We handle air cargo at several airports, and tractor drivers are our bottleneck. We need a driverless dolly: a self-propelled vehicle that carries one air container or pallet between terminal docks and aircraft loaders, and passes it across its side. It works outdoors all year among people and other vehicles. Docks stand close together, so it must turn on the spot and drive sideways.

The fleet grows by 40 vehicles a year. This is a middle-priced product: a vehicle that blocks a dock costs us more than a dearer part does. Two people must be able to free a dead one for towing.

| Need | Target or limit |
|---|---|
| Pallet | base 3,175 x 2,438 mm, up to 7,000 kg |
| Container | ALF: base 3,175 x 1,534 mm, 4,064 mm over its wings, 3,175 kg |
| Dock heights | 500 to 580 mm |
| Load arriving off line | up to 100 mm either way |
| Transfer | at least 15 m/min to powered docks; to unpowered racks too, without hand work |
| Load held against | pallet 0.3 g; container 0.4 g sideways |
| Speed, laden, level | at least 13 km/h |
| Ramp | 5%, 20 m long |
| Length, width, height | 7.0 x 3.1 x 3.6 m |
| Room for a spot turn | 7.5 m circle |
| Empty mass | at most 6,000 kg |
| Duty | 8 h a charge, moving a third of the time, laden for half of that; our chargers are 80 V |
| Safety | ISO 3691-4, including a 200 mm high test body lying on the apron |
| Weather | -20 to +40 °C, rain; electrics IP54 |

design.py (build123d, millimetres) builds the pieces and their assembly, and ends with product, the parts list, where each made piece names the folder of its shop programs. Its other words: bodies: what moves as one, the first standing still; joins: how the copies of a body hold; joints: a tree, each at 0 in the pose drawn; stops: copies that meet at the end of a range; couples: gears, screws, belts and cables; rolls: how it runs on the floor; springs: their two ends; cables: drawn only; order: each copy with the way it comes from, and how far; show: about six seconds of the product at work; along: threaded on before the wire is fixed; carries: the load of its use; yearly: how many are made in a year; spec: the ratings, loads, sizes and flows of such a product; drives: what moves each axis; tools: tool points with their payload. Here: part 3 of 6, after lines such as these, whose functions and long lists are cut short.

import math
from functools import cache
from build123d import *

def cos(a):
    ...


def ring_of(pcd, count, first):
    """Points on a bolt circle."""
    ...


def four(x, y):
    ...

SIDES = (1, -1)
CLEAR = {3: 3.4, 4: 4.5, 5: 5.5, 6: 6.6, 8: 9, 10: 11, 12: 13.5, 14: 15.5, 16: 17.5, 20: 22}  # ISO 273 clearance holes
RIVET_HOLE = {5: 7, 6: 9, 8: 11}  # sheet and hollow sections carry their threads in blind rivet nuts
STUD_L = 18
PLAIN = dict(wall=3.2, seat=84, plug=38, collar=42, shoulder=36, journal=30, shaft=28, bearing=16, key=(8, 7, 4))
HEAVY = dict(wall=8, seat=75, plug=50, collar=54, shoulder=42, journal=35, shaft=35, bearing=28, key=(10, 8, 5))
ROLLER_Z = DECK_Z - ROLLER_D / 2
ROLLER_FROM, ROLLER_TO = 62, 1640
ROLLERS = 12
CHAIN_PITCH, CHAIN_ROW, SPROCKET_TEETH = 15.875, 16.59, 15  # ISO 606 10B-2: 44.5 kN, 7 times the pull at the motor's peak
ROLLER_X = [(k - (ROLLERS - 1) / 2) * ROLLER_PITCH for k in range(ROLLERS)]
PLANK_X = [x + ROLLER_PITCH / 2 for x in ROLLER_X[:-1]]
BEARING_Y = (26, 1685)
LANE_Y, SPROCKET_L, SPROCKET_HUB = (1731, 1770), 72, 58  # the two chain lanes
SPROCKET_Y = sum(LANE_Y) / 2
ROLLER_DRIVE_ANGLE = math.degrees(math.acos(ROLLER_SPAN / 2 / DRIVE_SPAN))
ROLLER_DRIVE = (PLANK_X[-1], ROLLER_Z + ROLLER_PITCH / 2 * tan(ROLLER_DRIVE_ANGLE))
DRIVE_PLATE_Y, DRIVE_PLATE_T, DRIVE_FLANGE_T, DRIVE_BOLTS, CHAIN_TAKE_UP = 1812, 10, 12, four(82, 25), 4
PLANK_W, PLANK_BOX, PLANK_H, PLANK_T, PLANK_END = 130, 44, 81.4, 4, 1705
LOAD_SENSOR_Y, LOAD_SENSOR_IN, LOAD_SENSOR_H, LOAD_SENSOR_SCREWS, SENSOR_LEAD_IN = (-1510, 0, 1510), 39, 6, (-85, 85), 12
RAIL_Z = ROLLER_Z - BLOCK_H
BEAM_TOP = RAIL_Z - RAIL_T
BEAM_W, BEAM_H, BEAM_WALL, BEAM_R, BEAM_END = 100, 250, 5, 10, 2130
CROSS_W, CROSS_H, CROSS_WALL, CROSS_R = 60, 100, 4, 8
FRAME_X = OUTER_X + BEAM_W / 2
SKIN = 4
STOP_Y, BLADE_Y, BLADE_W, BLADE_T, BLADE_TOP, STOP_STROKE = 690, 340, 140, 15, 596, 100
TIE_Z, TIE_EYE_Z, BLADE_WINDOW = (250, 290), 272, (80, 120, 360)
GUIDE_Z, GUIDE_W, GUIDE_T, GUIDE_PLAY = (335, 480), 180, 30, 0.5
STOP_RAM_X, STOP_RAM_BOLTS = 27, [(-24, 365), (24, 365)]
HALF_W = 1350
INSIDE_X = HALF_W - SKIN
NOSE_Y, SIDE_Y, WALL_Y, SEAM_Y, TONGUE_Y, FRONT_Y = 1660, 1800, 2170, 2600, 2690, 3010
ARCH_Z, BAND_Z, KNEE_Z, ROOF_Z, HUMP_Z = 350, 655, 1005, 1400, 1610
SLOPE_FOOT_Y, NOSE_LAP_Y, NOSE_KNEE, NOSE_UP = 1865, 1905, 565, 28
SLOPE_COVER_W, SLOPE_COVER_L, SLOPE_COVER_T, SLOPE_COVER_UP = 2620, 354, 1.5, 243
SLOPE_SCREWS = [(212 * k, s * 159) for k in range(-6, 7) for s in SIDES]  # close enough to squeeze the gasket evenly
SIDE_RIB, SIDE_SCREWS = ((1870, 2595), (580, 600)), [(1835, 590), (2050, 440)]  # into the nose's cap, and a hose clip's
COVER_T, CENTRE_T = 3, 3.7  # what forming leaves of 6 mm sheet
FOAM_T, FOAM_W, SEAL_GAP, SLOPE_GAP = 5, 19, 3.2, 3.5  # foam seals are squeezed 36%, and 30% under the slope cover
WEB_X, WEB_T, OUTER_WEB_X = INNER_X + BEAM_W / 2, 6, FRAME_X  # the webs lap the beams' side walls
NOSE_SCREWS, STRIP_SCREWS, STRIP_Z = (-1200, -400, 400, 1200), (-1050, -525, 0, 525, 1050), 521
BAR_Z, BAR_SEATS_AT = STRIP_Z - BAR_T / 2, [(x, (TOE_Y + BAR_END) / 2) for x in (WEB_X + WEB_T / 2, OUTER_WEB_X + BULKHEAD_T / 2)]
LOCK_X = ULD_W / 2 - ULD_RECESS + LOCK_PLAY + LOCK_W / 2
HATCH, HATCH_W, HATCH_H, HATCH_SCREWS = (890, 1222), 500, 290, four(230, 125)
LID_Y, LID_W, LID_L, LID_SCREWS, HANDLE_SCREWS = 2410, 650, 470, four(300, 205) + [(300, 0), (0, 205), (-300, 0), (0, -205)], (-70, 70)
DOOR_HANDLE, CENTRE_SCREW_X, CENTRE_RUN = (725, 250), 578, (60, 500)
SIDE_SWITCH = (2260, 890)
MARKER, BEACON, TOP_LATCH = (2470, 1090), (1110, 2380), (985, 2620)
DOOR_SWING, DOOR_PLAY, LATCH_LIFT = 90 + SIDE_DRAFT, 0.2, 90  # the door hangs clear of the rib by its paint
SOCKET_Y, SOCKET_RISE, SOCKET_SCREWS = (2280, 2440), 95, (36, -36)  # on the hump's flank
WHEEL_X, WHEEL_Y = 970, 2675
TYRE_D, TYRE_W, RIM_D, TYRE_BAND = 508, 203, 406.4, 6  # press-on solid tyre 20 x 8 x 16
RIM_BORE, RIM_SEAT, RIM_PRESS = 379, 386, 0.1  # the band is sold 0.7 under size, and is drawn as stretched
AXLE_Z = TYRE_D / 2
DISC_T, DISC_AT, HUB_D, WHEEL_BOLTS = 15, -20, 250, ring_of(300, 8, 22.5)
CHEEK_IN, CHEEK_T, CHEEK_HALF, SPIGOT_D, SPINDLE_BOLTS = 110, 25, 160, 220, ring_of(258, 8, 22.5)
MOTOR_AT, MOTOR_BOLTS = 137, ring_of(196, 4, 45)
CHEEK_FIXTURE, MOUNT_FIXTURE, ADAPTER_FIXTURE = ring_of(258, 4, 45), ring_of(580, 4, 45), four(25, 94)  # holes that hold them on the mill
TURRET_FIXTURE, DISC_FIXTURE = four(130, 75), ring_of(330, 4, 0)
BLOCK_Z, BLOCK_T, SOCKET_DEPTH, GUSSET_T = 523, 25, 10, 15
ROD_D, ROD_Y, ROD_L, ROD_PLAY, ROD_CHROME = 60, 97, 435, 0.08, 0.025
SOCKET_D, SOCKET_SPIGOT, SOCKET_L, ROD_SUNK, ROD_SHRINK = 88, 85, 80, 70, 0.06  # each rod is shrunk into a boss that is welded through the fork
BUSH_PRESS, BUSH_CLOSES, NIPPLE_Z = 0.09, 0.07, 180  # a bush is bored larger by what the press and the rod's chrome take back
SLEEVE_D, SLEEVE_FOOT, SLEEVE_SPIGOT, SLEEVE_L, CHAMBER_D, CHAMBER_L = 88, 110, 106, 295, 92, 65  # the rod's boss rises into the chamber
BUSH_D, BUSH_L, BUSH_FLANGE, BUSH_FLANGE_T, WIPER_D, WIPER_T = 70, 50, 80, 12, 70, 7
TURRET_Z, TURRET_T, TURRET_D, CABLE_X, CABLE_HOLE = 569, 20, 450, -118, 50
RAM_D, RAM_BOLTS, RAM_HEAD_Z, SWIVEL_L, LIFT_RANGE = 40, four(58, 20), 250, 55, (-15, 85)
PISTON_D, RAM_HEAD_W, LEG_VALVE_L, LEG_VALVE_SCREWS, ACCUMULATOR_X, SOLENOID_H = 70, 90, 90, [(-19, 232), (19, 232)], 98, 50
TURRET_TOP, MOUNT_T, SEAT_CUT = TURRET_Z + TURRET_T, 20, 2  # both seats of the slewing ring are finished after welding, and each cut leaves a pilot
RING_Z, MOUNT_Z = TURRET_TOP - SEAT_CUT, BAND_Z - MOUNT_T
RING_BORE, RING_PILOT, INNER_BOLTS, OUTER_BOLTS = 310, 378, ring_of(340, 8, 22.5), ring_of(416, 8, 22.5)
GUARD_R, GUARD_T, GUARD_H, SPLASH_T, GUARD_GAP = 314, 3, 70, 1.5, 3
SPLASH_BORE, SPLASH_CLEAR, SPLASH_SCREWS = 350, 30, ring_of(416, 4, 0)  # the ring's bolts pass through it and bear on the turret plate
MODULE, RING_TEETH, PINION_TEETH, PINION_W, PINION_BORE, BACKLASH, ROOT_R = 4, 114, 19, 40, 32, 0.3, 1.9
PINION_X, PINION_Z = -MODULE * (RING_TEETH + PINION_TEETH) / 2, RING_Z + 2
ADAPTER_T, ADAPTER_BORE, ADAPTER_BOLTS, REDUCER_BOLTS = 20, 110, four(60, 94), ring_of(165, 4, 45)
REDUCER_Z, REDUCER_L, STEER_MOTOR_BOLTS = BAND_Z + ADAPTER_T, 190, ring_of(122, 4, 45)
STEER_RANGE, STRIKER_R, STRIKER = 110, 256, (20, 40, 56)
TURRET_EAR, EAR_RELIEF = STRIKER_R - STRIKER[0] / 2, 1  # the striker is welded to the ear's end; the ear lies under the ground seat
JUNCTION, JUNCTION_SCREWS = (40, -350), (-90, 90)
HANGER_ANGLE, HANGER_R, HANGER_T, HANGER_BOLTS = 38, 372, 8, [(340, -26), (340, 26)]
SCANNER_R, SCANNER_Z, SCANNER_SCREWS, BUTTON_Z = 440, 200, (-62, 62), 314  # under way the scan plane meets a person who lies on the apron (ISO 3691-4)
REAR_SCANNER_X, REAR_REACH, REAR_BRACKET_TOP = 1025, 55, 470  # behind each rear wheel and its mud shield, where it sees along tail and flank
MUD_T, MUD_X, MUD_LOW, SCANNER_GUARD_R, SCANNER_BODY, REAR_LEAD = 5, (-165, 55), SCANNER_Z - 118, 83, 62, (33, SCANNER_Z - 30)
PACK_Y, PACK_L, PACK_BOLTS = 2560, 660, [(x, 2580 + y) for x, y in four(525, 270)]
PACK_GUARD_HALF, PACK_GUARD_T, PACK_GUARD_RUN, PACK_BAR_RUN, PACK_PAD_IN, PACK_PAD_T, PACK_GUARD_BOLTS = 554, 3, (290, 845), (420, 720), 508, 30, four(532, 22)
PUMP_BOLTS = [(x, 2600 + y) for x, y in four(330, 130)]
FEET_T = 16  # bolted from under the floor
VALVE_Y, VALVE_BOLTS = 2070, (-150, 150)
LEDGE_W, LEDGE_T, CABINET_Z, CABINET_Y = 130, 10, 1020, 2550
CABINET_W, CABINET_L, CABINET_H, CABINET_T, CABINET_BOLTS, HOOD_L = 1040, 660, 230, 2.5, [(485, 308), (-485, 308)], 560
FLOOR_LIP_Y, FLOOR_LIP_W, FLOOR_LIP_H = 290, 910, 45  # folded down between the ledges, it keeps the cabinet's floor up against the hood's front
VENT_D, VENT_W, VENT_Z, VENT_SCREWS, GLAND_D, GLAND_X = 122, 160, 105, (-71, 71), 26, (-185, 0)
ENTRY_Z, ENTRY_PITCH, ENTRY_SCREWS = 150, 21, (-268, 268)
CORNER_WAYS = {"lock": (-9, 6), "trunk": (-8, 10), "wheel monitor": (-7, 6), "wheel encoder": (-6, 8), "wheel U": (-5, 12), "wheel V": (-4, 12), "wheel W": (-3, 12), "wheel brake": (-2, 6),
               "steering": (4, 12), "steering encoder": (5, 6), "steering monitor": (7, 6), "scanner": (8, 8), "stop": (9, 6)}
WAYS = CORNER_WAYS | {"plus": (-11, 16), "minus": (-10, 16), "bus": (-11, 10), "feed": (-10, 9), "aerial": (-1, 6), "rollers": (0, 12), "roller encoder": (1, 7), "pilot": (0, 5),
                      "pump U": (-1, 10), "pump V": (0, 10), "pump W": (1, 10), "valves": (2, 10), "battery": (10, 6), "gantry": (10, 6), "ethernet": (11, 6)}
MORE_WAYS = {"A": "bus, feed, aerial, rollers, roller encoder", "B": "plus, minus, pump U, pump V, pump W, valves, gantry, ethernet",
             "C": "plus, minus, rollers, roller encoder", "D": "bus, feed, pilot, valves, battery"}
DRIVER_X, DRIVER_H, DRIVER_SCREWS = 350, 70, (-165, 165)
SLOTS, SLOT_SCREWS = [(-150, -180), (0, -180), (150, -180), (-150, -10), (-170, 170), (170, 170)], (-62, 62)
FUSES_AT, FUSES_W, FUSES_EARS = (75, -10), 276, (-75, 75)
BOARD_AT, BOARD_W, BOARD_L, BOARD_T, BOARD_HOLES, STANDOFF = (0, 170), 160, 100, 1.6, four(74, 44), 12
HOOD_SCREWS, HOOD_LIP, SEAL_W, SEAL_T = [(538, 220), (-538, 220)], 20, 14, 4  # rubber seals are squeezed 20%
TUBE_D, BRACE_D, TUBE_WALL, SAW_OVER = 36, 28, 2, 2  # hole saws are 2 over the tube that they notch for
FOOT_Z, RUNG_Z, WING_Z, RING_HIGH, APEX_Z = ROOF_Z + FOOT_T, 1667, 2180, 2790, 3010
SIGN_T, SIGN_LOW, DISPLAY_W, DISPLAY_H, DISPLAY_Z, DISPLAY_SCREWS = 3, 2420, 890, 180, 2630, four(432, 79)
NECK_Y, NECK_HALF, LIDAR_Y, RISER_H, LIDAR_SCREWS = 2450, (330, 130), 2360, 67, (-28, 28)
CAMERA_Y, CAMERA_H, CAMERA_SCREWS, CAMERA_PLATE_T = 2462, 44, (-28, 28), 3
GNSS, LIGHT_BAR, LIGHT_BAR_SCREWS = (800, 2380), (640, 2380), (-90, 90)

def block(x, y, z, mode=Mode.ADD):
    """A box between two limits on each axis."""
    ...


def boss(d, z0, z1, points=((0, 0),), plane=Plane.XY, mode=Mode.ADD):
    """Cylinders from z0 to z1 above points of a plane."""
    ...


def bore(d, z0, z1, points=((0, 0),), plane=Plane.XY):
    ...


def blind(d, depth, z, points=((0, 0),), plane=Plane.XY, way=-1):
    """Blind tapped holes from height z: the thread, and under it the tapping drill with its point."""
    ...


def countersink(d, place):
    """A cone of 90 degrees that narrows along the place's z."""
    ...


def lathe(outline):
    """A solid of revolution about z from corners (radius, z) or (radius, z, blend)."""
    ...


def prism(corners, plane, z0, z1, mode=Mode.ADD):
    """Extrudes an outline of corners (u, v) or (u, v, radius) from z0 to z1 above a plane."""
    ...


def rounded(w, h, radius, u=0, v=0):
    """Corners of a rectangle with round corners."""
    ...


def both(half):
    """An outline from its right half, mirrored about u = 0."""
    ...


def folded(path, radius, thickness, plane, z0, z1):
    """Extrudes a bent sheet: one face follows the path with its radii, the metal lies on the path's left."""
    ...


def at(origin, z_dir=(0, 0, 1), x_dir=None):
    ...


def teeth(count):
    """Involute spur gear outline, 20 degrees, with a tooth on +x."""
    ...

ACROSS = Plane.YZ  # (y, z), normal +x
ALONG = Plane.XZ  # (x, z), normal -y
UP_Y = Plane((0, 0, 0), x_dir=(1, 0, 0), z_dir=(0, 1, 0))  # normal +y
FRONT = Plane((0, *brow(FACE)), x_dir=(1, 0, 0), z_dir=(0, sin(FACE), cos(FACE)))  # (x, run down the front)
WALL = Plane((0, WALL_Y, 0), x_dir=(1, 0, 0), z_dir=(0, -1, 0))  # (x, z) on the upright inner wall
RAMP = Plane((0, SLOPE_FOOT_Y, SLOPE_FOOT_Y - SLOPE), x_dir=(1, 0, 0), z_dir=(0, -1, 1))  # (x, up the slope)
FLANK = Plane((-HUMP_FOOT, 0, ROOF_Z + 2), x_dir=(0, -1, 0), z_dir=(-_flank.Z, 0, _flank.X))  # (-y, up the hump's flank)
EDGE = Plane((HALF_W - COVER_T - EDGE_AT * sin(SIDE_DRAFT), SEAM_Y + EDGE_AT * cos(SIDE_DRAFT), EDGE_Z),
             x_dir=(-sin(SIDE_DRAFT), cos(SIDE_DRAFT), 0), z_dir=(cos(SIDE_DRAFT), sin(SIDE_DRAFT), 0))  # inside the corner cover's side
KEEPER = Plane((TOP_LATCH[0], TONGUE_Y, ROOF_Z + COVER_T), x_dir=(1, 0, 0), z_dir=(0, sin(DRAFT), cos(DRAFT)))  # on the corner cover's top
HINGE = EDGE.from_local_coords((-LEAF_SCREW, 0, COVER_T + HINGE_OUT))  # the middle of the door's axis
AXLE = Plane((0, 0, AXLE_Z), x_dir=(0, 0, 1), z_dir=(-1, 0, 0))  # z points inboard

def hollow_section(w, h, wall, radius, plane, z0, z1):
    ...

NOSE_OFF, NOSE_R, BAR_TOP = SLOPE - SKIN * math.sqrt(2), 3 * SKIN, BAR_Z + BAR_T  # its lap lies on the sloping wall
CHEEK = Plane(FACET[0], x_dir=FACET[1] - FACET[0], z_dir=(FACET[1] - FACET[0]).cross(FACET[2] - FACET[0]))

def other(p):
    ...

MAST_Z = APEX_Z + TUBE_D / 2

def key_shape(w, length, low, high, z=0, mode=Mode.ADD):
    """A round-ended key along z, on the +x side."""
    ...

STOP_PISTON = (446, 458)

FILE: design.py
def make_stop_cylinder():
    with BuildPart() as part:
        block((0, 48), (-35, 35), (335, 468))
        bore(16.1, STOP_PISTON[0] - STOP_STROKE, STOP_PISTON[1], [(STOP_RAM_X, 0)])
        bore(10.1, 335, 400, [(STOP_RAM_X, 0)])
        bore(CLEAR[8], 0, 48, STOP_RAM_BOLTS, ACROSS)
    return part.part


def make_stop_rod():
    with BuildPart() as part:
        boss(16, *STOP_PISTON, [(STOP_RAM_X, 0)])
        boss(10, TIE_EYE_Z + 10, STOP_PISTON[0], [(STOP_RAM_X, 0)])
        block((GUIDE_PLAY + BLADE_T, GUIDE_PLAY + BLADE_T + 22), (-14, 14), (TIE_EYE_Z - 15, TIE_EYE_Z + 17))
        bore(CLEAR[10], 0, 50, [(0, TIE_EYE_Z)], ACROSS)
    return part.part



def make_tyre():
    r, w, band = TYRE_D / 2, TYRE_W / 2, RIM_D / 2 + TYRE_BAND
    with BuildPart() as part:
        add(lathe([(band, -w), (band + 4, -w), (r, 12 - w), (r, w - 12), (band + 4, w), (band, w)]))
        fillet([e for e in part.edges().filter_by(GeomType.CIRCLE) if abs(e.radius - r) < 0.01], 16)
    return part.part


def make_tyre_band():
    """The steel band that the tyre's rubber is bonded to."""
    with BuildPart() as part:
        boss(RIM_D + 2 * TYRE_BAND, -TYRE_W / 2, TYRE_W / 2)
        bore(RIM_D - RIM_PRESS, -TYRE_W / 2, TYRE_W / 2)
        chamfer(part.edges().filter_by(GeomType.CIRCLE).sort_by(SortBy.RADIUS)[:2], 2)
    return part.part


def make_rim():
    with BuildPart() as part:
        boss(RIM_D, -TYRE_W / 2, TYRE_W / 2)
        bore(RIM_BORE, -TYRE_W / 2, TYRE_W / 2)
        bore(RIM_SEAT, -TYRE_W / 2, DISC_AT + DISC_T)  # its shoulder squares the disc
    return part.part


def make_wheel_disc():
    with BuildPart() as part:
        boss(RIM_SEAT - 0.4, 0, DISC_T)
        bore(HUB_D + 0.1, 0, DISC_T)
        bore(CLEAR[8], 0, DISC_T, DISC_FIXTURE)
        bore(CLEAR[16], 0, DISC_T, WHEEL_BOLTS)
    return part.part


def make_spindle():
    """Fixed part of the wheel reducer; z points inboard from the middle of the tyre."""
    r = SPIGOT_D / 2 - 0.03
    with BuildPart() as part:
        add(lathe([(16, -60), (85, -60), (85, -40), (75, -40), (75, 92), (145, 92), (145, CHEEK_IN), (r, CHEEK_IN), (r, MOTOR_AT - 1), (r - 1, MOTOR_AT),
                   (75, MOTOR_AT), (75, MOTOR_AT - 4.2), (30.05, MOTOR_AT - 4.2), (30.05, 59.9), (16, 59.9)]))
        bore(12, 92, CHEEK_IN, SPINDLE_BOLTS)
        bore(10, MOTOR_AT - 22, MOTOR_AT, MOTOR_BOLTS)
    return part.part


def make_hub():
    r, seat = HUB_D / 2, DISC_AT + DISC_T
    with BuildPart() as part:
        add(lathe([(0, -92), (70, -92), (76, -84), (r - 4, -84), (r, -80), (r, seat), (170, seat), (170, seat + 22), (r, seat + 22), (r, 90),
                   (75.05, 90), (75.05, -39.9), (85.1, -39.9), (85.1, -60.1), (16, -60.1), (16, -72), (0, -72)]))
        bore(16, seat, seat + 22, WHEEL_BOLTS)
    return part.part


def keyed_socket(d, key, z0, z1):
    bore(d, z0, z1)
    block((0, d / 2 + 3.3), (-key / 2, key / 2), (z0, z1), Mode.SUBTRACT)


def make_sun_shaft():
    with BuildPart() as part:
        boss(60, 60, MOTOR_AT - 4.4)
        boss(30, -71, 60)
        keyed_socket(28, 8, MOTOR_AT - 52, MOTOR_AT)
    return part.part


# Motors: flange, its thickness, pilot, case, case length, shaft, brake, brake length, encoder, encoder length; z = 0 on the flange, shaft toward -z
TRACTION = dict(flange=220, lip=12, pilot=150, case=176, long=128, shaft=28, brake=176, brake_l=44, encoder=58, encoder_l=14, bolts=MOTOR_BOLTS, hole=CLEAR[10], lever=0)
STEERING = dict(flange=140, lip=10, pilot=95, case=104, long=200, shaft=22, brake=104, brake_l=45, encoder=80, encoder_l=35, bolts=STEER_MOTOR_BOLTS, hole=CLEAR[8], lever=90)
HAND_DRIVE, HAND_DRIVE_L = 17, 18  # a hexagon on the steering motor's tail, by which a dead wheel is wound round


def stator(m):
    with BuildPart() as part:
        boss(m["pilot"] - 0.05, -4, 0)
        boss(m["flange"], 0, m["lip"])
        boss(m["case"], 0, m["long"])
        block((0, m["case"] / 2 + 36), (-30, 30), (m["long"] - 80, m["long"] - 10))  # terminal box
        bore(m["shaft"] + 0.05, -4, m["long"])
        bore(0.6 * m["case"] + 1, 19.9, m["long"] - 19.9)
        bore(m["hole"], 0, m["lip"], m["bolts"])
    return part.part


def rotor(m):
    with BuildPart() as part:
        boss(m["shaft"] - 0.02, -50, m["long"] + m["brake_l"] + 8)
        boss(0.6 * m["case"], 20, m["long"] - 20)
        key_shape(7.98, 36, 0, m["shaft"] / 2 + 3, -28)
    return part.part


def brake(m):
    with BuildPart() as part:
        boss(m["brake"], m["long"], m["long"] + m["brake_l"])
        chamfer(part.edges().sort_by(Axis.Z)[-1], 3)
        with Locations(Rot(0, 0, m["lever"])):
            block((-8, 8), (0, m["brake"] / 2 + 30), (m["long"] + 12, m["long"] + 22))  # hand release, which latches open
        bore(m["shaft"] + 1, m["long"], m["long"] + m["brake_l"])
    return part.part


def encoder(m):
    z = m["long"] + m["brake_l"]
    with BuildPart() as part:
        boss(m["encoder"], z, z + m["encoder_l"])
        chamfer(part.edges().sort_by(Axis.Z)[-1], 2)
        bore(m["shaft"] + 1, z, z + 10)
    return part.part


def make_traction_stator():
    return stator(TRACTION)


def make_traction_rotor():
    return rotor(TRACTION)


def make_traction_brake():
    return brake(TRACTION)


def make_traction_encoder():
    return encoder(TRACTION)


def make_steering_stator():
    return stator(STEERING)


STEERING_TOP = STEERING["long"] + STEERING["brake_l"] + STEERING["encoder_l"]


def make_steering_rotor():
    with BuildPart() as part:
        add(rotor(STEERING))
        boss(STEERING["shaft"] - 0.02, STEERING["long"], STEERING_TOP)
        prism(ring_of(HAND_DRIVE / cos(30), 6, 0), Plane.XY, STEERING_TOP, STEERING_TOP + HAND_DRIVE_L)
    return part.part


def make_steering_brake():
    return brake(STEERING)


def make_steering_encoder():
    with BuildPart() as part:
        add(encoder(STEERING))
        bore(STEERING["shaft"] + 1, STEERING["long"], STEERING_TOP)
    return part.part


def make_fork_cheek():
    """In the axle's frame: x up, z inboard."""
    top = BLOCK_Z - AXLE_Z
    with BuildPart() as part:
        prism([(top, CHEEK_HALF), (-CHEEK_HALF + 8, CHEEK_HALF, CHEEK_HALF - 10), (-CHEEK_HALF + 8, -CHEEK_HALF, CHEEK_HALF - 10), (top, -CHEEK_HALF),
               (top, -32), (top - 95, -32, 25), (top - 95, 32, 25), (top, 32)], Plane.XY, 0, CHEEK_T)
        bore(SPIGOT_D, 0, CHEEK_T)
        bore(CLEAR[12], 0, CHEEK_T, SPINDLE_BOLTS)
        bore(CLEAR[8], 0, CHEEK_T, CHEEK_FIXTURE)
    return part.part


FORK_BACK, EAR_X = -CHEEK_IN - CHEEK_T, -200
ROD_AT = [(0, s * ROD_Y) for s in SIDES]
BLOCK_FIXTURE = [(x, s * y) for x, y in ((-70, 110), (35, 45)) for s in SIDES]
RAM_HEAD = 26.9  # ISO 10642 M12


def make_fork_block():
    half = [(65, CHEEK_HALF, 20), (EAR_X, CHEEK_HALF), (EAR_X, CHEEK_HALF - 27), (FORK_BACK - 10, CHEEK_HALF - 27, 12), (FORK_BACK - 10, 32), (-96, 32, 15)]
    with BuildPart() as part:
        prism(half + [(x, -y, *r) for x, y, *r in reversed(half)], Plane.XY, 0, BLOCK_T)
        bore(SOCKET_SPIGOT + 0.2, 0, BLOCK_T, ROD_AT)
        bore(RAM_D + 0.2, BLOCK_T - SOCKET_DEPTH, BLOCK_T)
        bore(CLEAR[8], 0, BLOCK_T, BLOCK_FIXTURE)
        bore(CLEAR[12], 0, BLOCK_T)
        countersink(RAM_HEAD, Location())
    return part.part


def make_gusset():
    """A knee on each side of the fork, which ties block and cheek together over the tyre."""
    top = BLOCK_Z + BLOCK_T
    with BuildPart() as part:
        prism([(35, top), (EAR_X, top), (EAR_X, 400, 40), (FORK_BACK - 12, 280), (-CHEEK_IN, 280), (-CHEEK_IN, 463, 25), (-10, 463, 30), (35, 505)], ALONG, -GUSSET_T / 2, GUSSET_T / 2)
    return part.part


SOCKET_BORE = ROD_D - ROD_PLAY / 2 - ROD_SHRINK
SOCKET = [(CLEAR[20] / 2, 0), (SOCKET_SPIGOT / 2 - 1, 0), (SOCKET_SPIGOT / 2, 1), (SOCKET_SPIGOT / 2, BLOCK_T), (SOCKET_D / 2, BLOCK_T), (SOCKET_D / 2, SOCKET_L),
          (SOCKET_BORE / 2 + 1, SOCKET_L), (SOCKET_BORE / 2, SOCKET_L - 1), (SOCKET_BORE / 2, SOCKET_L - ROD_SUNK), (CLEAR[20] / 2, SOCKET_L - ROD_SUNK)]


def make_rod_socket():
    """Its wall takes the rod's bending; the bolt under it only keeps the rod in."""
    with BuildPart() as part:
        add(lathe(SOCKET))
    return part.part


ROD_THREAD = 42


def make_guide_rod():
    r = (ROD_D - ROD_PLAY / 2) / 2
    with BuildPart() as part:
        add(lathe([(0, 0), (r - 1, 0), (r, 1), (r, ROD_L - 2), (r - 2, ROD_L), (0, ROD_L)]))
        blind(20, ROD_THREAD, 0, way=1)
    return part.part

def make_turret_plate():
    with BuildPart() as part:
        boss(TURRET_D, 0, TURRET_T - SEAT_CUT)
        block((0, TURRET_EAR), (-STRIKER[1] / 2, STRIKER[1] / 2), (0, TURRET_T - SEAT_CUT - EAR_RELIEF))
        boss(RING_PILOT, 0, TURRET_T)
        bore(SLEEVE_SPIGOT + 0.2, 0, TURRET_T, ROD_AT)
        bore(50.4, 0, TURRET_T)
        bore(CABLE_HOLE, 0, TURRET_T, [(CABLE_X, 0)])
        bore(CLEAR[12], 0, TURRET_T, OUTER_BOLTS)
        bore(CLEAR[8], 0, TURRET_T, TURRET_FIXTURE)
        bore(12, 0, TURRET_T, RAM_BOLTS)
        bore(6, 0, TURRET_T, SPLASH_SCREWS)
    return part.part


def make_splash_plate():
    """Turns with the turret inside the gear guard, and keeps the tyre's spray off the teeth."""
    with BuildPart() as part:
        boss(2 * (GUARD_R - GUARD_GAP), -SPLASH_T, 0)
        bore(SPLASH_BORE, -SPLASH_T, 0)
        bore(SPLASH_CLEAR, -SPLASH_T, 0, OUTER_BOLTS)
        bore(CLEAR[6], -SPLASH_T, 0, SPLASH_SCREWS)
    return part.part


SLEEVE = [(CHAMBER_D / 2 + 2, 0), (SLEEVE_SPIGOT / 2, 0), (SLEEVE_SPIGOT / 2, TURRET_T), (SLEEVE_FOOT / 2, TURRET_T), (SLEEVE_FOOT / 2, CHAMBER_L + 10), (SLEEVE_D / 2, CHAMBER_L + 25),
          (SLEEVE_D / 2, SLEEVE_L), (BUSH_D / 2, SLEEVE_L), (BUSH_D / 2, CHAMBER_L), (CHAMBER_D / 2, CHAMBER_L), (CHAMBER_D / 2, 2)]


def make_sleeve():
    """One bore for both bushes; the two sleeves of a turret are line-bored in one holding."""
    with BuildPart() as part:
        add(lathe(SLEEVE))
        bore(6, 0, SLEEVE_D, [(0, NIPPLE_Z)], ACROSS)  # the room between the bushes holds grease
    return part.part


_in, _out = (ROD_D + ROD_PLAY / 2 + BUSH_CLOSES) / 2 + ROD_CHROME, (BUSH_D + BUSH_PRESS) / 2
BUSH = [(WIPER_D / 2, -BUSH_FLANGE_T), (BUSH_FLANGE / 2, -BUSH_FLANGE_T), (BUSH_FLANGE / 2, 0), (_out, 0), (_out, BUSH_L - 0.8), (_out - 0.8, BUSH_L),
        (_in + 0.5, BUSH_L), (_in, BUSH_L - 0.5), (_in, WIPER_T - BUSH_FLANGE_T), (WIPER_D / 2, WIPER_T - BUSH_FLANGE_T)]


def make_bush():
    """z = 0 on top of the flange, which holds a wiper."""
    with BuildPart() as part:
        add(lathe(BUSH))
    return part.part


def make_wiper():
    """In the bush's frame; its lip is drawn into the rod, and its case into its seat."""
    face, case, lip = -BUSH_FLANGE_T, WIPER_D / 2 + 0.1, ROD_D / 2 - 0.3
    with BuildPart() as part:
        add(lathe([(lip, face - 3), (lip + 1.2, face - 3), (lip + 3.3, face), (case, face), (case, face + WIPER_T), (lip + 2, face + WIPER_T), (lip + 2, face + 1)]))
    return part.part


def make_striker():
    with BuildPart() as part:
        Box(*STRIKER, align=(Align.CENTER, Align.CENTER, Align.MIN))
    return part.part


def make_limit_switch():
    """z = 0 on top of the mounting plate; its face stands 3 over the striker."""
    with BuildPart() as part:
        boss(18, TURRET_Z + STRIKER[2] + 3 - BAND_Z, 0)
        prism(ring_of(27.7, 6, 0), Plane.XY, 0, 5)
        boss(16, 5, 40)
    return part.part


RAM_NECK_Z = 200


def make_lift_cylinder():
    """z = 0 on the turret plate; the leg valve and the hose swivel sit on its head."""
    with BuildPart() as part:
        boss(50, -8, 0)
        prism(rounded(150, 70, 12), Plane.XY, 0, 20)
        boss(PISTON_D + 10, 0, RAM_NECK_Z)
        block((-RAM_HEAD_W / 2, RAM_HEAD_W / 2), (-30, 30), (RAM_NECK_Z, RAM_HEAD_Z))
        bore(18, RAM_HEAD_Z - 14, RAM_HEAD_Z)
        bore(8, RAM_HEAD_W / 2 - 16, RAM_HEAD_W / 2, LEG_VALVE_SCREWS, ACROSS)
        bore(PISTON_D + 0.1, 35, 165)
        bore(RAM_D + 0.1, -8, 35)
        bore(CLEAR[12], 0, 20, RAM_BOLTS)
    return part.part


def make_leg_valve():
    """Flanged to the cylinder's head, in its frame: a seat valve, a damping bore of 10 and a relief valve, between cylinder and accumulator."""
    face = RAM_HEAD_W / 2
    with BuildPart() as part:
        block((face, face + LEG_VALVE_L), (-30, 30), (RAM_NECK_Z, RAM_HEAD_Z))
        boss(36, RAM_HEAD_Z, RAM_HEAD_Z + SOLENOID_H, [(ACCUMULATOR_X, 0)])
        bore(18, RAM_NECK_Z, RAM_NECK_Z + 14, [(ACCUMULATOR_X, 0)])
        bore(CLEAR[8], face, face + LEG_VALVE_L, LEG_VALVE_SCREWS, ACROSS)
    return part.part


def make_accumulator():
    """The leg's spring; z = 0 on the face that it is screwed to."""
    with BuildPart() as part:
        add(lathe([(0, 12), (9, 12), (9, 0), (12, 0), (12, -14), (53, -14, 38), (53, -132, 38), (14, -132), (14, -146), (0, -146)]))
        prism(ring_of(32 / cos(30), 6, 0), Plane.XY, -14, 0)
    return part.part


def make_hose_swivel():
    """On the steering axis, so that the cylinder turns under its hose; body and spindle are drawn as one"""
    with BuildPart() as part:
        boss(18, -12, 0)
        prism(ring_of(30 / cos(30), 6, 0), Plane.XY, 0, 35)
        boss(20, 35, SWIVEL_L)
    return part.part


RAM_END = BLOCK_Z + BLOCK_T - SOCKET_DEPTH - TURRET_TOP


def make_lift_ram():
    top, end = 165 + LIFT_RANGE[0], RAM_END
    with BuildPart() as part:
        boss(PISTON_D, top - 30, top)
        boss(RAM_D, end, top)
        bore(12, end, end + 26)
    return part.part


INNER_RING_TOP = MOUNT_Z + SEAT_CUT - RING_Z


def make_inner_ring():
    """Fixed ring of the slewing bearing; z = 0 under the toothed ring."""
    top, inside, r = INNER_RING_TOP, RING_BORE / 2, RING_PILOT / 2
    with BuildPart() as part:
        add(lathe([(inside, 8), (r, 8), (r, 18), (r + 6, 18), (r + 6, 28), (r, 28), (r, top - 0.5), (r - 0.5, top), (inside, top)]))
        bore(12, 8, top, INNER_BOLTS)
    return part.part


def make_gear_ring():
    with BuildPart() as part:
        extrude(teeth(RING_TEETH), amount=PINION_W, dir=(0, 0, 1))
        bore(RING_PILOT + 0.1, 0, PINION_W)
        bore(RING_PILOT + 12.1, 17.95, 28.05)
        bore(12, 0, PINION_W, OUTER_BOLTS)
    return part.part


SPLINES, SPLINE_W, SPLINE_TOP, SPLINE_R = 8, 6, 19.2, 0.6  # straight-sided spline ISO 14, 8 x 32 x 38


def make_pinion():
    with BuildPart() as part:
        extrude(teeth(PINION_TEETH), amount=PINION_W, dir=(0, 0, 1))
        bore(PINION_BORE, 0, PINION_W)
        with BuildSketch():
            with PolarLocations(0, SPLINES // 2, 0, 180):
                RectangleRounded(2 * SPLINE_TOP, SPLINE_W, SPLINE_R)
        extrude(amount=PINION_W, mode=Mode.SUBTRACT)
    return part.part


def make_end_plate():
    with BuildPart() as part:
        boss(50, -6, 0)
        bore(CLEAR[10], -6, 0)
    return part.part


def make_adapter():
    with BuildPart() as part:
        prism(rounded(170, 230, 15), Plane.XY, 0, ADAPTER_T)
        bore(ADAPTER_BORE, 0, ADAPTER_T)
        bore(CLEAR[12], 0, ADAPTER_T, ADAPTER_BOLTS)  # their play sets the backlash
        bore(10, 0, ADAPTER_T, REDUCER_BOLTS)
        bore(CLEAR[8], 0, ADAPTER_T, ADAPTER_FIXTURE)
    return part.part


def make_steering_reducer():
    with BuildPart() as part:
        boss(ADAPTER_BORE - 0.04, -12, 0)
        prism(rounded(142, 142, 12), Plane.XY, 0, 14)
        boss(140, 0, REDUCER_L)
        bore(45.05, -12, 20)
        bore(100.1, 19.9, 60.1)
        bore(21, 60, 130)
        bore(50.05, 119.9, REDUCER_L)
        bore(STEERING["pilot"], REDUCER_L - 4.2, REDUCER_L)
        bore(CLEAR[10], 0, 14, REDUCER_BOLTS)
        bore(8, REDUCER_L - 20, REDUCER_L, STEER_MOTOR_BOLTS)
    return part.part


def make_reducer_output():
    end = PINION_Z + 1 - REDUCER_Z
    with BuildPart() as part:
        boss(100, 20, 60)
        boss(45, end + PINION_W - 1, 20)
        boss(PINION_BORE - 0.02, end, 0)
        with BuildSketch(Plane.XY.offset(end)):
            with PolarLocations(0, SPLINES // 2, 0, 180):
                RectangleRounded(2 * SPLINE_TOP - 0.6, SPLINE_W - 0.03, SPLINE_R)
        extrude(amount=PINION_W - 1)
        bore(10, end, end + 24)
        bore(21, 34, 60)
    return part.part


def make_reducer_input():
    with BuildPart() as part:
        boss(50, 120, REDUCER_L - 4.4)
        boss(20, 35, 120)
        keyed_socket(STEERING["shaft"], 8, REDUCER_L - 52, REDUCER_L)
    return part.part


# ======================================================================== sensors, electrics and hydraulics

def make_scanner_hanger():
    """Hangs from the mounting plate inside the skirt; x points out of the corner."""
    with BuildPart() as part:
        folded([(SCANNER_R + 35, SCANNER_Z), (HANGER_R, SCANNER_Z), (HANGER_R, MOUNT_Z - HANGER_T), (GUARD_R + GUARD_T + 5, MOUNT_Z - HANGER_T)][::-1],
               HANGER_T + 15, HANGER_T, ALONG, -76, 76)
        for s in SIDES:
            block((0, SCANNER_R - 35), (s * 45, s * 76), (SCANNER_Z, MOUNT_Z), Mode.SUBTRACT)
        bore(CLEAR[10], MOUNT_Z - HANGER_T, MOUNT_Z, HANGER_BOLTS)
        bore(6, SCANNER_Z, SCANNER_Z + HANGER_T, [(SCANNER_R, y) for y in SCANNER_SCREWS])
        bore(22.5, HANGER_R, HANGER_R + HANGER_T, [(0, BUTTON_Z)], ACROSS)
    return part.part


def make_mud_shield():
    """Welded on the rear skirt, between tyre and scanner, in the scanner's blind sector; x = 0 at the scanner, and +x is outboard."""
    (inner, outer), wide, low = MUD_X, SCANNER_GUARD_R + 5, SCANNER_Z - SCANNER_BODY
    with BuildPart() as part:
        prism([(inner, MUD_LOW, 20), (outer, MUD_LOW, 10), (outer, low - 5, 5), (wide, low - 5), (wide, REAR_BRACKET_TOP + 5), (inner, REAR_BRACKET_TOP + 5, 20)], ALONG, -MUD_T / 2, MUD_T / 2)
    return part.part


GUARD_BEND = 75


def make_scanner_bracket():
    """The roof that a rear scanner hangs under; x = 0 is the mud shield's face, and x points away from it."""
    r, corner = SCANNER_GUARD_R - MUD_T, GUARD_BEND - MUD_T
    with BuildPart() as part:
        prism([(0, -r), (REAR_REACH + r, -r, corner), (REAR_REACH + r, r, corner), (0, r)], Plane.XY, SCANNER_Z, SCANNER_Z + HANGER_T)
        bore(6, SCANNER_Z, SCANNER_Z + HANGER_T, [(REAR_REACH, y) for y in SCANNER_SCREWS])
    return part.part


def make_scanner_guard():
    """A bumper round the scanner's body, down to its window; the legs rise as braces for the roof."""
    r, low, roof = SCANNER_GUARD_R, SCANNER_Z - SCANNER_BODY, SCANNER_Z + HANGER_T
    with BuildPart() as part:
        folded([(0, -r), (REAR_REACH + r, -r), (REAR_REACH + r, r), (0, r)], GUARD_BEND, MUD_T, Plane.XY, low, REAR_BRACKET_TOP)
        prism([(12, REAR_BRACKET_TOP), (REAR_REACH, roof), (2 * r, roof), (2 * r, REAR_BRACKET_TOP)], ALONG, -r, r, Mode.SUBTRACT)
        bore(GROMMETS["Guard grommet"][0], -r, r, [REAR_LEAD], ALONG)
    return part.part


def make_scanner():
    with BuildPart() as part:
        add(lathe([(0, 0), (52, 0), (52, -SCANNER_BODY), (49, -66), (46, -108), (40, -116), (0, -116)]))
        prism(rounded(30, 146, 12), Plane.XY, -8, 0)
        bore(CLEAR[6], -8, 0, [(0, y) for y in SCANNER_SCREWS])
    return part.part


def make_stop_button():
    with BuildPart() as part:
        add(lathe([(0, -30), (11, -30), (11, 0), (20, 0), (20, 22), (34, 24), (34, 36), (24, 46), (0, 49)]))
    return part.part


def make_button_nut():
    with BuildPart() as part:
        prism(ring_of(27 / cos(30), 6, 0), Plane.XY, 0, 8)
        bore(22, 0, 8)
    return part.part


def make_side_switch():
    with BuildPart() as part:
        prism(rounded(165, 130, 10), Plane.XY, 0, 2)
        boss(10, 2, 5, four(70, 52))  # the screws of its bezel
        prism(rounded(64, 84, 10), Plane.XY, 0, 18)
        block((-7, 7), (-36, 30), (18, 38))
        boss(10, -STUD_L, 0)
    return part.part


def cased(w, length, high, screws, hole=5, fins=0):
    """A sealed electronic unit with two fixing ears along y."""
    with BuildPart() as part:
        prism(rounded(w, length, 6), Plane.XY, 0, high)
        prism(rounded(40, 2 * screws[1] + 18, 6), Plane.XY, 0, 5)
        bore(CLEAR[hole], 0, 5, [(0, y) for y in screws])
        for k in range(fins):
            for s in SIDES:
                block((s * (w / 2 - 14), s * w / 2), (-length / 2, length / 2), (8 + 12 * k, 14 + 12 * k), Mode.SUBTRACT)
    return part.part


def make_corner_driver():
    return cased(190, 300, DRIVER_H, DRIVER_SCREWS, fins=5)


def make_small_driver():
    return cased(126, 104, DRIVER_H, SLOT_SCREWS, fins=5)


def make_control_unit():
    return cased(126, 104, DRIVER_H, SLOT_SCREWS)


def make_contactor():
    with BuildPart() as part:
        add(cased(84, 90, 20, SLOT_SCREWS))
        boss(80, 20, DRIVER_H)
    return part.part


def make_fuse_block():
    with BuildPart() as part:
        prism(rounded(FUSES_W, 104, 6), Plane.XY, 0, DRIVER_H)
        for x in FUSES_EARS:
            prism(rounded(40, 2 * SLOT_SCREWS[1] + 18, 6, x), Plane.XY, 0, 5)
        bore(CLEAR[5], 0, 5, [(x, y) for x in FUSES_EARS for y in SLOT_SCREWS])
    return part.part


def vent(depth):
    """A louvred frame with a filter mat; z = 0 on the sheet."""
    with BuildPart() as part:
        prism(rounded(VENT_W, VENT_W, 8), Plane.XY, 0, 6)
        boss(VENT_D - 2, -depth, 0)
        for y in range(-36, 37, 18):
            block((-42, 42), (y - 5, y + 5), (-depth, 6), Mode.SUBTRACT)
        bore(CLEAR[5], 0, 6, [(x, 0) for x in VENT_SCREWS])
    return part.part


def make_cabinet_fan():
    return vent(40)


def make_air_filter():
    return vent(20)


VENTS = [(s * DRIVER_X, VENT_Z) for s in SIDES]  # the air passes along the fins of each corner driver
VENT_HOLES = [(x + u, z) for x, z in VENTS for u in VENT_SCREWS]


def make_junction_box():
    return cased(60, 160, 30, JUNCTION_SCREWS)


UNIT_SCREWS = [(s * DRIVER_X, y) for s in SIDES for y in DRIVER_SCREWS] + [
    (x, y + v) for x, y in SLOTS + [(FUSES_AT[0] + u, FUSES_AT[1]) for u in FUSES_EARS] for v in SLOT_SCREWS]


def make_cabinet():
    w, t, under, lip = CABINET_W / 2, CABINET_T, CABINET_H - SEAL_GAP - CABINET_T, FLOOR_LIP_W / 2
    with BuildPart() as part:
        folded([(-w - 30, under), (-w, under), (-w, 0), (w, 0), (w, under), (w + 30, under)], 2 * t, t, ALONG, -CABINET_L / 2, CABINET_L / 2)
        block((-lip - 2 * t, lip + 2 * t), (FLOOR_LIP_Y, CABINET_L / 2), (0, t), Mode.SUBTRACT)
        bore(2 * t, 0, t, [(s * (lip + t), FLOOR_LIP_Y) for s in SIDES])  # bend reliefs
        folded([(HOOD_L / 2, 0), (FLOOR_LIP_Y + 2 * t, 0), (FLOOR_LIP_Y + 2 * t, -FLOOR_LIP_H)], 2 * t, t, ACROSS, -lip, lip)
        prism(rounded(490, 36, 16, 0, ENTRY_Z), ACROSS, -w, w, Mode.SUBTRACT)
        bore(RIVET_HOLE[5], -w, w, [(y, ENTRY_Z) for y in ENTRY_SCREWS], ACROSS)
        bore(CLEAR[8], 0, t, CABINET_BOLTS)
        bore(RIVET_HOLE[5], 0, t, UNIT_SCREWS)
        bore(4.2, 0, t, [(BOARD_AT[0] + x, BOARD_AT[1] + y) for x, y in BOARD_HOLES])
        bore(RIVET_HOLE[5], under, CABINET_H, HOOD_SCREWS)
    return part.part


HOOD_T = 1.5


def make_cabinet_back():
    w = CABINET_W / 2 - CABINET_T
    with BuildPart() as part:
        prism(both([(w, CABINET_T, 2 * CABINET_T), (w, CABINET_H - SEAL_GAP)]), ALONG, 0, CABINET_T)
        bore(VENT_D, 0, CABINET_T, VENTS, ALONG)
        bore(RIVET_HOLE[5], 0, CABINET_T, VENT_HOLES, ALONG)
        bore(GLAND_D, 0, CABINET_T, [(x, ENTRY_Z) for x in GLAND_X], ALONG)
    return part.part


def make_cabinet_hood():
    """Top and front in one: it slides out over the units, and no cable passes it. Its side lips shed water and stiffen it over the seals."""
    w, top, lip = CABINET_W / 2 - CABINET_T - SEAL_GAP, CABINET_H + HOOD_T, CABINET_W / 2 + 35
    with BuildPart() as part:
        folded([(HOOD_L / 2, CABINET_T + SEAL_GAP), (HOOD_L / 2, top), (-CABINET_L / 2, top)], 2 * HOOD_T, HOOD_T, ACROSS, -w, w)
        folded(both([(lip, top - HOOD_LIP), (lip, top)]), 2 * HOOD_T, HOOD_T, ALONG, 6 - HOOD_L / 2, CABINET_L / 2)
        bore(CLEAR[5], CABINET_H, top, HOOD_SCREWS)
        bore(VENT_D, -HOOD_L, 0, VENTS, ALONG)
        bore(RIVET_HOLE[5], -HOOD_L, 0, VENT_HOLES, ALONG)
    return part.part


def make_front_seal():
    """Sticks to the cabinet's floor and sides, round the edge of the hood's front."""
    w = CABINET_W / 2 - CABINET_T
    with BuildPart() as part:
        prism(both([(w, CABINET_T, CABINET_T), (w, CABINET_H)]), ALONG, -SEAL_W / 2, SEAL_W / 2)
        block((SEAL_T - w, w - SEAL_T), (-SEAL_W, SEAL_W), (CABINET_T + SEAL_T, CABINET_H), Mode.SUBTRACT)
    return part.part


SIDE_SEAL_X = CABINET_W / 2 - CABINET_T - SEAL_T


def make_side_seal():
    """Sticks under the hood, over a side flange, from the back seal to the front seal."""
    with BuildPart() as part:
        block((-FOAM_W / 2, FOAM_W / 2), (-(HOOD_L + SEAL_W) / 2, (HOOD_L - SEAL_W) / 2), (-FOAM_T, 0))
    return part.part


def make_back_seal():
    """Sticks under the hood, over the edge of the cabinet's back."""
    w = SIDE_SEAL_X
    with BuildPart() as part:
        block((-w, w), (-SEAL_W / 2, SEAL_W / 2), (-SEAL_T, 0))
    return part.part


def make_grommet(hole, length, wall=3):
    """A rubber bush, 3% over the size of its hole."""
    r, inside = 1.03 * hole / 2, hole / 2 - wall
    with BuildPart() as part:
        add(lathe([(inside, -length), (hole / 2 - 0.5, -length), (r, 1 - length), (r, 0), (r + 3, 0), (r + 2, 3), (inside, 3)]))
    return part.part


def make_entry_plate(which):
    """Each cable has a split insert of its own size; the other ways are blind."""
    with BuildPart() as part:
        prism(rounded(575, 56, 10), Plane.XY, 0, 10)
        for k, d in (WAYS[name] for name in [*CORNER_WAYS, *MORE_WAYS[which].split(", ")]):
            bore(d, 0, 10, [(k * ENTRY_PITCH, 0)])
        bore(CLEAR[5], 0, 10, [(y, 0) for y in ENTRY_SCREWS])
    return part.part


def make_board():
    with BuildPart() as part:
        prism(rounded(BOARD_W, BOARD_L, 3), Plane.XY, 0, BOARD_T)
        bore(3.2, 0, BOARD_T, BOARD_HOLES)
    return part.part


PACK_W, PACK_H = 1000, 560


def make_battery():
    with BuildPart() as part:
        prism(rounded(PACK_W, PACK_L, 15, 0, PACK_Y), Plane.XY, 0, PACK_H)
        prism(rounded(PACK_W + 100, 620, 10, 0, 2580), Plane.XY, 0, FEET_T)
        bore(10, 0, FEET_T, PACK_BOLTS)
    return part.part


PACK_BAR_W = (-SKIN - PACK_GUARD_T - CROSS_W, -SKIN - PACK_GUARD_T)  # under the line of the front
KEY_HOLE = 22  # lets a bolt's head through


def make_guard_plate():
    """In the frame of the front; keeps forks and drawbars from passing between the bars."""
    top, bottom = PACK_GUARD_RUN
    with BuildPart() as part:
        prism(rounded(2 * PACK_GUARD_HALF, bottom - top, 10, 0, (top + bottom) / 2), Plane.XY, PACK_BAR_W[1], -SKIN)
        bore(KEY_HOLE, PACK_BAR_W[1], 0, [(x, run + v) for run in PACK_BAR_RUN for x, v in PACK_GUARD_BOLTS])
    return part.part


def make_guard_bar():
    """The two take 3.4 kJ, a 3 t tug at 1.5 m/s, in less than the 37 that lie between them and the battery."""
    with BuildPart() as part:
        hollow_section(CROSS_H, CROSS_W, CROSS_WALL, CROSS_R, ACROSS, -PACK_GUARD_HALF, PACK_GUARD_HALF)
        bore(CLEAR[12], -CROSS_W, 0, PACK_GUARD_BOLTS)
        bore(KEY_HOLE, 0, CROSS_W, PACK_GUARD_BOLTS)
    return part.part


def make_guard_pad():
    with BuildPart() as part:
        block((PACK_PAD_IN, WEB_X), (-CROSS_H / 2, CROSS_H / 2), (-PACK_PAD_T, 0))
        bore(12, -PACK_PAD_T, 0, [p for p in PACK_GUARD_BOLTS if p[0] > 0])
    return part.part


def make_power_pack():
    """Tank, manifold and pump motor in line on a base plate."""
    with BuildPart() as part:
        prism(rounded(720, 360, 15, 0, 2600), Plane.XY, 0, FEET_T)
        prism(rounded(320, 260, 30, -140, 2600), Plane.XY, 0, 300)
        block((20, 110), (2520, 2680), (0, 230))
        boss(170, 110, 340, [(2600, 130)], ACROSS)
        boss(60, 300, 340, [(-200, 2600)])
        bore(10, 0, FEET_T, PUMP_BOLTS)
    return part.part


VALVE_H = 90


def make_valve_block():
    with BuildPart() as part:
        block((-130, 130), (-60, 60), (0, VALVE_H))
        block((-170, 170), (-25, 25), (0, FEET_T))
        boss(40, VALVE_H, VALVE_H + 60, [(x, 25) for x in (-100, -60, -20, 20, 60, 100)])
        bore(8, 0, FEET_T, [(x, 0) for x in VALVE_BOLTS])
    return part.part


# ======================================================================== standard fasteners

HEADS = {"ISO4762": {5: (8.5, 5), 6: (10, 6), 8: (13, 8), 10: (16, 10), 12: (18, 12)},
         "ISO7380": {5: (9.5, 2.75), 6: (10.5, 3.3), 8: (14, 4.4), 10: (17.5, 5.5)}, "ISO7045": {3: (5.6, 2.4)},
         "ISO4017": {8: (13, 5.3), 10: (16, 6.4), 12: (18, 7.5), 16: (24, 10), 20: (30, 12.5)}}


@cache
def make_screw(name):
    kind, size = name.split()
    d, length = map(int, size[1:].split("x"))
    with BuildPart() as part:
        boss(d, -length, 0)
        if kind == "ISO10642":
            add(lathe([(0, 0), (1.12 * d, 0), (d / 2, -0.62 * d), (0, -0.62 * d)]))
        elif kind == "ISO4017":
            prism(ring_of(HEADS[kind][d][0] / cos(30), 6, 0), Plane.XY, 0, HEADS[kind][d][1])
        elif kind != "ISO4026":
            across, high = HEADS[kind][d]
            add(lathe([(0, 0), (across / 2, 0), (across / 2, high * (1 if kind == "ISO4762" else 0.3)), (across * 0.3, high), (0, high)]))
        if kind != "ISO4017":
            top = part.part.bounding_box().max.Z
            prism(ring_of(0.55 * d, 6, 0), Plane.XY, top - 0.4 * d, top, Mode.SUBTRACT)
    return part.part


def make_flange_bolt(d, length):
    flats, flange, high = {12: (18, 26.6, 11.5), 14: (21, 30.5, 12.8)}[d]
    with BuildPart() as part:  # EN 1665
        add(lathe([(0, -length), (d / 2, -length), (d / 2, 0), (flange / 2, 0), (flange / 2, 0.15 * d), (0.7 * d, 0.35 * d), (0, 0.35 * d)]))
        prism(ring_of(flats / cos(30), 6, 0), Plane.XY, 0, high)
    return part.part


def make_lock_nut(d):
    flats, body, high = {6: (10, 5.2, 7), 10: (16, 8.4, 11.4)}[d]
    with BuildPart() as part:
        prism(ring_of(flats / cos(30), 6, 0), Plane.XY, 0, body)
        boss(flats - 1, body, high)
        bore(d, 0, high)
    return part.part


RIVET_THREAD = {5: (-5, -13), 6: (-6, -15), 8: (-7, -17)}


def make_rivet_nut(d, head=0):
    """z = 0 on the sheet's face."""
    start, end = RIVET_THREAD[d]
    with BuildPart() as part:  # the flush head, and the fold that setting throws up behind the sheet, are left off
        boss(RIVET_HOLE[d], end, 0)
        if head:
            boss(RIVET_HOLE[d] + 4, 0, head)
        bore(d, end, start)
        bore(d + 0.6, start, head)
    return part.part


def make_nipple():
    with BuildPart() as part:  # DIN 71412 A
        add(lathe([(0, -5.5), (3, -5.5), (3, 3), (2, 5), (3.25, 7.5), (2, 10), (0, 10)]))
        prism(ring_of(7 / cos(30), 6, 0), Plane.XY, 0, 3)
    return part.part


def make_standoff():
    with BuildPart() as part:
        boss(4.2, 0, STANDOFF)
        bore(3, 0, STANDOFF)
    return part.part


# ======================================================================== where the copies go

def spots(points, z=0, plane=Plane.XY, over=False):
    """Places on a plane at height z; over turns them upside down."""
    return [plane.location * Pos(x, y, z) * Rot(180 * over, 0, 0) for x, y in points]


def each(frames, places):
    return [f * p for f in frames for p in places]


def mirrored(point, z_dir=(0, 0, 1), x_dir=None):
    """A place and its twin on the other side."""
    return [at((s * point[0], *point[1:]), (s * z_dir[0], *z_dir[1:]), x_dir) for s in SIDES]


ENDS = [Rot(0, 0, 180), Location()]  # front, rear
FORE, AFT = ENDS
CORNER_NAMES = ["front right", "front left", "rear left", "rear right"]
CORNER_SIDES = [(e, s) for e in ENDS for s in SIDES]
CORNERS = [e * Pos(s * WHEEL_X, WHEEL_Y) * Rot(0, 0, 90 - 90 * s) for e, s in CORNER_SIDES]
AXLES = each(CORNERS, [AXLE.location])
PINIONS = each(CORNERS, [Pos(PINION_X, 0) * Rot(0, 0, 180)])
TRACTION_AT, STEERING_AT = each(AXLES, [Pos(0, 0, MOTOR_AT)]), each(PINIONS, [Pos(0, 0, REDUCER_Z + REDUCER_L)])
REDUCERS = each(PINIONS, [Pos(0, 0, REDUCER_Z)])
HANGERS = [FORE * Pos(s * WHEEL_X, WHEEL_Y) * Rot(0, 0, 90 - s * (90 - HANGER_ANGLE)) for s in SIDES]
BRACKETS = [Pos(s * REAR_SCANNER_X, FRONT_Y + MUD_T) * Rot(0, 0, 90) for s in SIDES]
SCANNERS = each(HANGERS, [Pos(SCANNER_R, 0, SCANNER_Z)]) + each(BRACKETS, [Pos(REAR_REACH, 0, SCANNER_Z)])
BUSHES = each(CORNERS, spots(ROD_AT, TURRET_Z + CHAMBER_L) + spots(ROD_AT, TURRET_Z + SLEEVE_L, over=True))
TRAY_Z = RING_HIGH - TUBE_D / 2 - SIGN_T / 2
JUNCTIONS = each(ENDS, mirrored((WHEEL_X + JUNCTION[0], WHEEL_Y + JUNCTION[1], BAND_Z), x_dir=(0, 1, 0)))
JUNCTIONS += [FORE * Pos(-LIGHT_BAR[0], LIGHT_BAR[1], TRAY_Z - SIGN_T / 2) * Rot(180, 0, 0)]
TOOTH = 180 / SPROCKET_TEETH  # every second sprocket is half a tooth ahead
ROLLER_AXES = each(ENDS, [Pos(x, 0, ROLLER_Z) * UP_Y.location for x in ROLLER_X])
ROLLER_AT = [axis * Rot(0, 0, TOOTH * (k % 2 and k % ROLLERS < ROLLERS - 1)) for k, axis in enumerate(ROLLER_AXES)]
AT_EDGE = [k % ROLLERS in (0, ROLLERS - 1) for k in range(2 * ROLLERS)]
ROLLER_ENDS = each(ROLLER_AT, spots([(0, 0)], ROLLER_FROM, over=True) + [Pos(0, 0, ROLLER_TO)])
JOURNALS = each(ROLLER_AT, [Pos(0, 0, y) for y in BEARING_Y])
ROLLER_MOTORS = each(ENDS, [Pos(ROLLER_DRIVE[0], DRIVE_PLATE_Y, ROLLER_DRIVE[1]) * UP_Y.location])
MOTOR_SHAFTS = each(ROLLER_MOTORS, [Rot(0, 0, TOOTH)])
SPROCKETS, MOTOR_SPROCKETS = each(ROLLER_AT, [Pos(0, 0, SPROCKET_Y)]), each(MOTOR_SHAFTS, [Pos(0, 0, SPROCKET_Y - DRIVE_PLATE_Y)])
SHAFT_KINDS = [HEAVY if edge else PLAIN for edge in AT_EDGE] + [HEAVY] * len(MOTOR_SHAFTS)
# The edge roller's chain runs next to its bearing, and the zone's next to the motor's
CHAINS = [axis * Pos(0, 0, LANE_Y[1 - k % 2]) * Rot(180 * (k % 2), 0, 0) for k, axis in enumerate(ROLLER_AXES) if k % ROLLERS < ROLLERS - 2]
DRIVE_CHAINS = [axis * Pos(0, 0, LANE_Y[1 - k % 2]) * Rot(0, 180 * (k % 2), 0) * Rot(0, 0, -ROLLER_DRIVE_ANGLE) for k, axis in enumerate(ROLLER_AXES) if k % ROLLERS >= ROLLERS - 2]
PILLOWS = each(ENDS, [Pos(x, y, ROLLER_Z) * Rot(0, 0, turn) for x in ROLLER_X for y, turn in zip(BEARING_Y, (180, 0))])
LOCKS = each(ENDS, [Pos(s * LOCK_X, 0, BAR_TOP) for s in SIDES])
FLANKS = [Location(), Rot(0, 0, 180)]  # left, right
STOP_NAMES = ["left front stop", "left rear stop", "right rear stop", "right front stop"]
STOPS = each(FLANKS, [Pos(FRAME_X, -s * STOP_Y) for s in SIDES])
BLADES = each(STOPS, [Pos(0, s * BLADE_Y) for s in SIDES])
SENSOR_PLANKS = each(FLANKS, [Pos(PLANK_X[-1], 0, RAIL_Z)]) + [Pos(0, 0, RAIL_Z)]
LOAD_SENSORS = each(SENSOR_PLANKS, spots([(-LOAD_SENSOR_IN, y) for y in LOAD_SENSOR_Y], PLANK_H))
_cheek = CHEEK.offset(SKIN / 2)
CHEEKS = [_cheek.location, at(other(_cheek.origin), -other(_cheek.z_dir), other(_cheek.x_dir))]
BAR_LEGS = [(s * x, y) for s in SIDES for x, y in BAR_SEATS_AT]
HATCHES = each(ENDS, [WALL.location * Pos(s * HATCH[0], HATCH[1]) * Rot(0, 0, 90 - 90 * s) for s in SIDES])
LIDS = each(ENDS, [Pos(0, LID_Y, HUMP_Z)])
CABINETS = each(ENDS, [Pos(0, CABINET_Y, CABINET_Z)])
ENTRIES = each(CABINETS, mirrored((CABINET_W / 2, 0, ENTRY_Z), (1, 0, 0), (0, 1, 0)))
DRIVERS = each(CABINETS, spots([(s * DRIVER_X, 0) for s in SIDES], CABINET_T))
FORE_SLOT, AFT_SLOT = (each([c], spots(SLOTS, CABINET_T)) for c in CABINETS)
BACKS = each(CABINETS, [at((0, -HOOD_L / 2 - CABINET_T, 0), (0, -1, 0), (1, 0, 0))])  # (x, z) on the outside of the back
FRONTS = each(CABINETS, [at((0, HOOD_L / 2, 0), (0, 1, 0), (-1, 0, 0))])  # (-x, z) on the outside of the hood
BOARDS = each(CABINETS, [Pos(*BOARD_AT)])
SOCKETS = each(ENDS, spots([(-y, SOCKET_RISE) for y in SOCKET_Y], 0, FLANK))
LATCHES = each(ENDS, mirrored((*TOP_LATCH, ROOF_Z), x_dir=(1, 0, 0)))

DOORS = each(ENDS, [Pos(0, DOOR_PLAY, DOOR_PLAY)])
KEEPERS = each(DOORS, mirrored(tuple(KEEPER.origin), tuple(KEEPER.z_dir), (1, 0, 0)))
EDGES = each(DOORS, [EDGE.location, at(other(EDGE.origin), other(EDGE.z_dir), other(EDGE.x_dir))])
HINGES = each(DOORS, [Pos(s * HINGE.X, HINGE.Y, HINGE.Z) * Rot(0, 90 - 90 * s, 0) for s in SIDES])
DOOR_HANDLES = each(DOORS, spots([(s * DOOR_HANDLE[0], DOOR_HANDLE[1]) for s in SIDES], COVER_T, FRONT))
PACK_BARS = spots([(0, run) for run in PACK_BAR_RUN], 0, FRONT)
PADS = each(ENDS, spots([(s * CENTRE_SCREW_X, r) for s in SIDES for r in CENTRE_RUN], 0, FRONT))
MAST_TOP, AERIALS = FORE * Pos(0, LIDAR_Y, MAST_Z + SIGN_T + RISER_H), each([FORE], mirrored((*GNSS, TRAY_Z + SIGN_T / 2)))
CAMERA = MAST_TOP * Pos(0, CAMERA_Y - LIDAR_Y)
BEAM_Z = BEAM_TOP - BEAM_H / 2


def on_front(point):
    return each(DOORS, spots([(s * point[0], point[1]) for s in SIDES], COVER_T, FRONT))


def about_y(z):
    """Turns a flat piece over, onto the other side of the vehicle."""
    return [Pos(0, 0, z), Pos(0, 0, z) * Rot(0, 180, 0)]


def row(places, edge):
    """Of places that go roller by roller, those of the edge rollers, or those of the others."""
    return [p for k, p in enumerate(places) if AT_EDGE[k * len(AT_EDGE) // len(places)] == edge]


def under(places, depth):
    """Behind a sheet of this depth, facing away from it."""
    return each(places, spots([(0, 0)], -depth, over=True))


def raised(seated, height):
    return [place * Pos(0, 0, height) for _, place in seated]


def seats(host, frames, places=(Location(),), first=1):
    """Places of rivet nuts, each with the copy that it is set in."""
    return [(f"{host}-{first + k}", frame * place) for k, frame in enumerate(frames) for place in places]


def handed(host, places):
    """The same for a pair of mirrored pieces at each end."""
    return [(f"{host} {'AB'[k * 4 // len(places) % 2]}-{k * 2 // len(places) + 1}", place) for k, place in enumerate(places)]


MARKERS, SIDE_SWITCHES = each(ENDS, mirrored((HALF_W, *MARKER), (1, 0, 0))), mirrored((HALF_W, *SIDE_SWITCH), (1, 0, 0), (0, 1, 0))
ROOF_STUDS, BUTTONS = each([FORE], mirrored((*BEACON, ROOF_Z))), each(HANGERS, spots([(0, BUTTON_Z)], HANGER_R + HANGER_T, ACROSS))
STUD_NUTS = under(AERIALS, SIGN_T) + under(ROOF_STUDS + SIDE_SWITCHES + MARKERS, SKIN)

NOSE_SEATS = seats("Inner wall", ENDS, spots([(x, NOSE_UP) for x in NOSE_SCREWS], 0, RAMP))
SLOPE_SEATS = seats("Inner wall", ENDS, spots([(x, SLOPE_COVER_UP + v) for x, v in SLOPE_SCREWS], 0, RAMP))
CAP_SEATS = seats("Nose cap", each(ENDS, mirrored((INSIDE_X, *SIDE_SCREWS[0]), (1, 0, 0))))
CLIP_SEATS = handed("Side shell", each(ENDS, mirrored((HALF_W, *SIDE_SCREWS[1]), (1, 0, 0))))
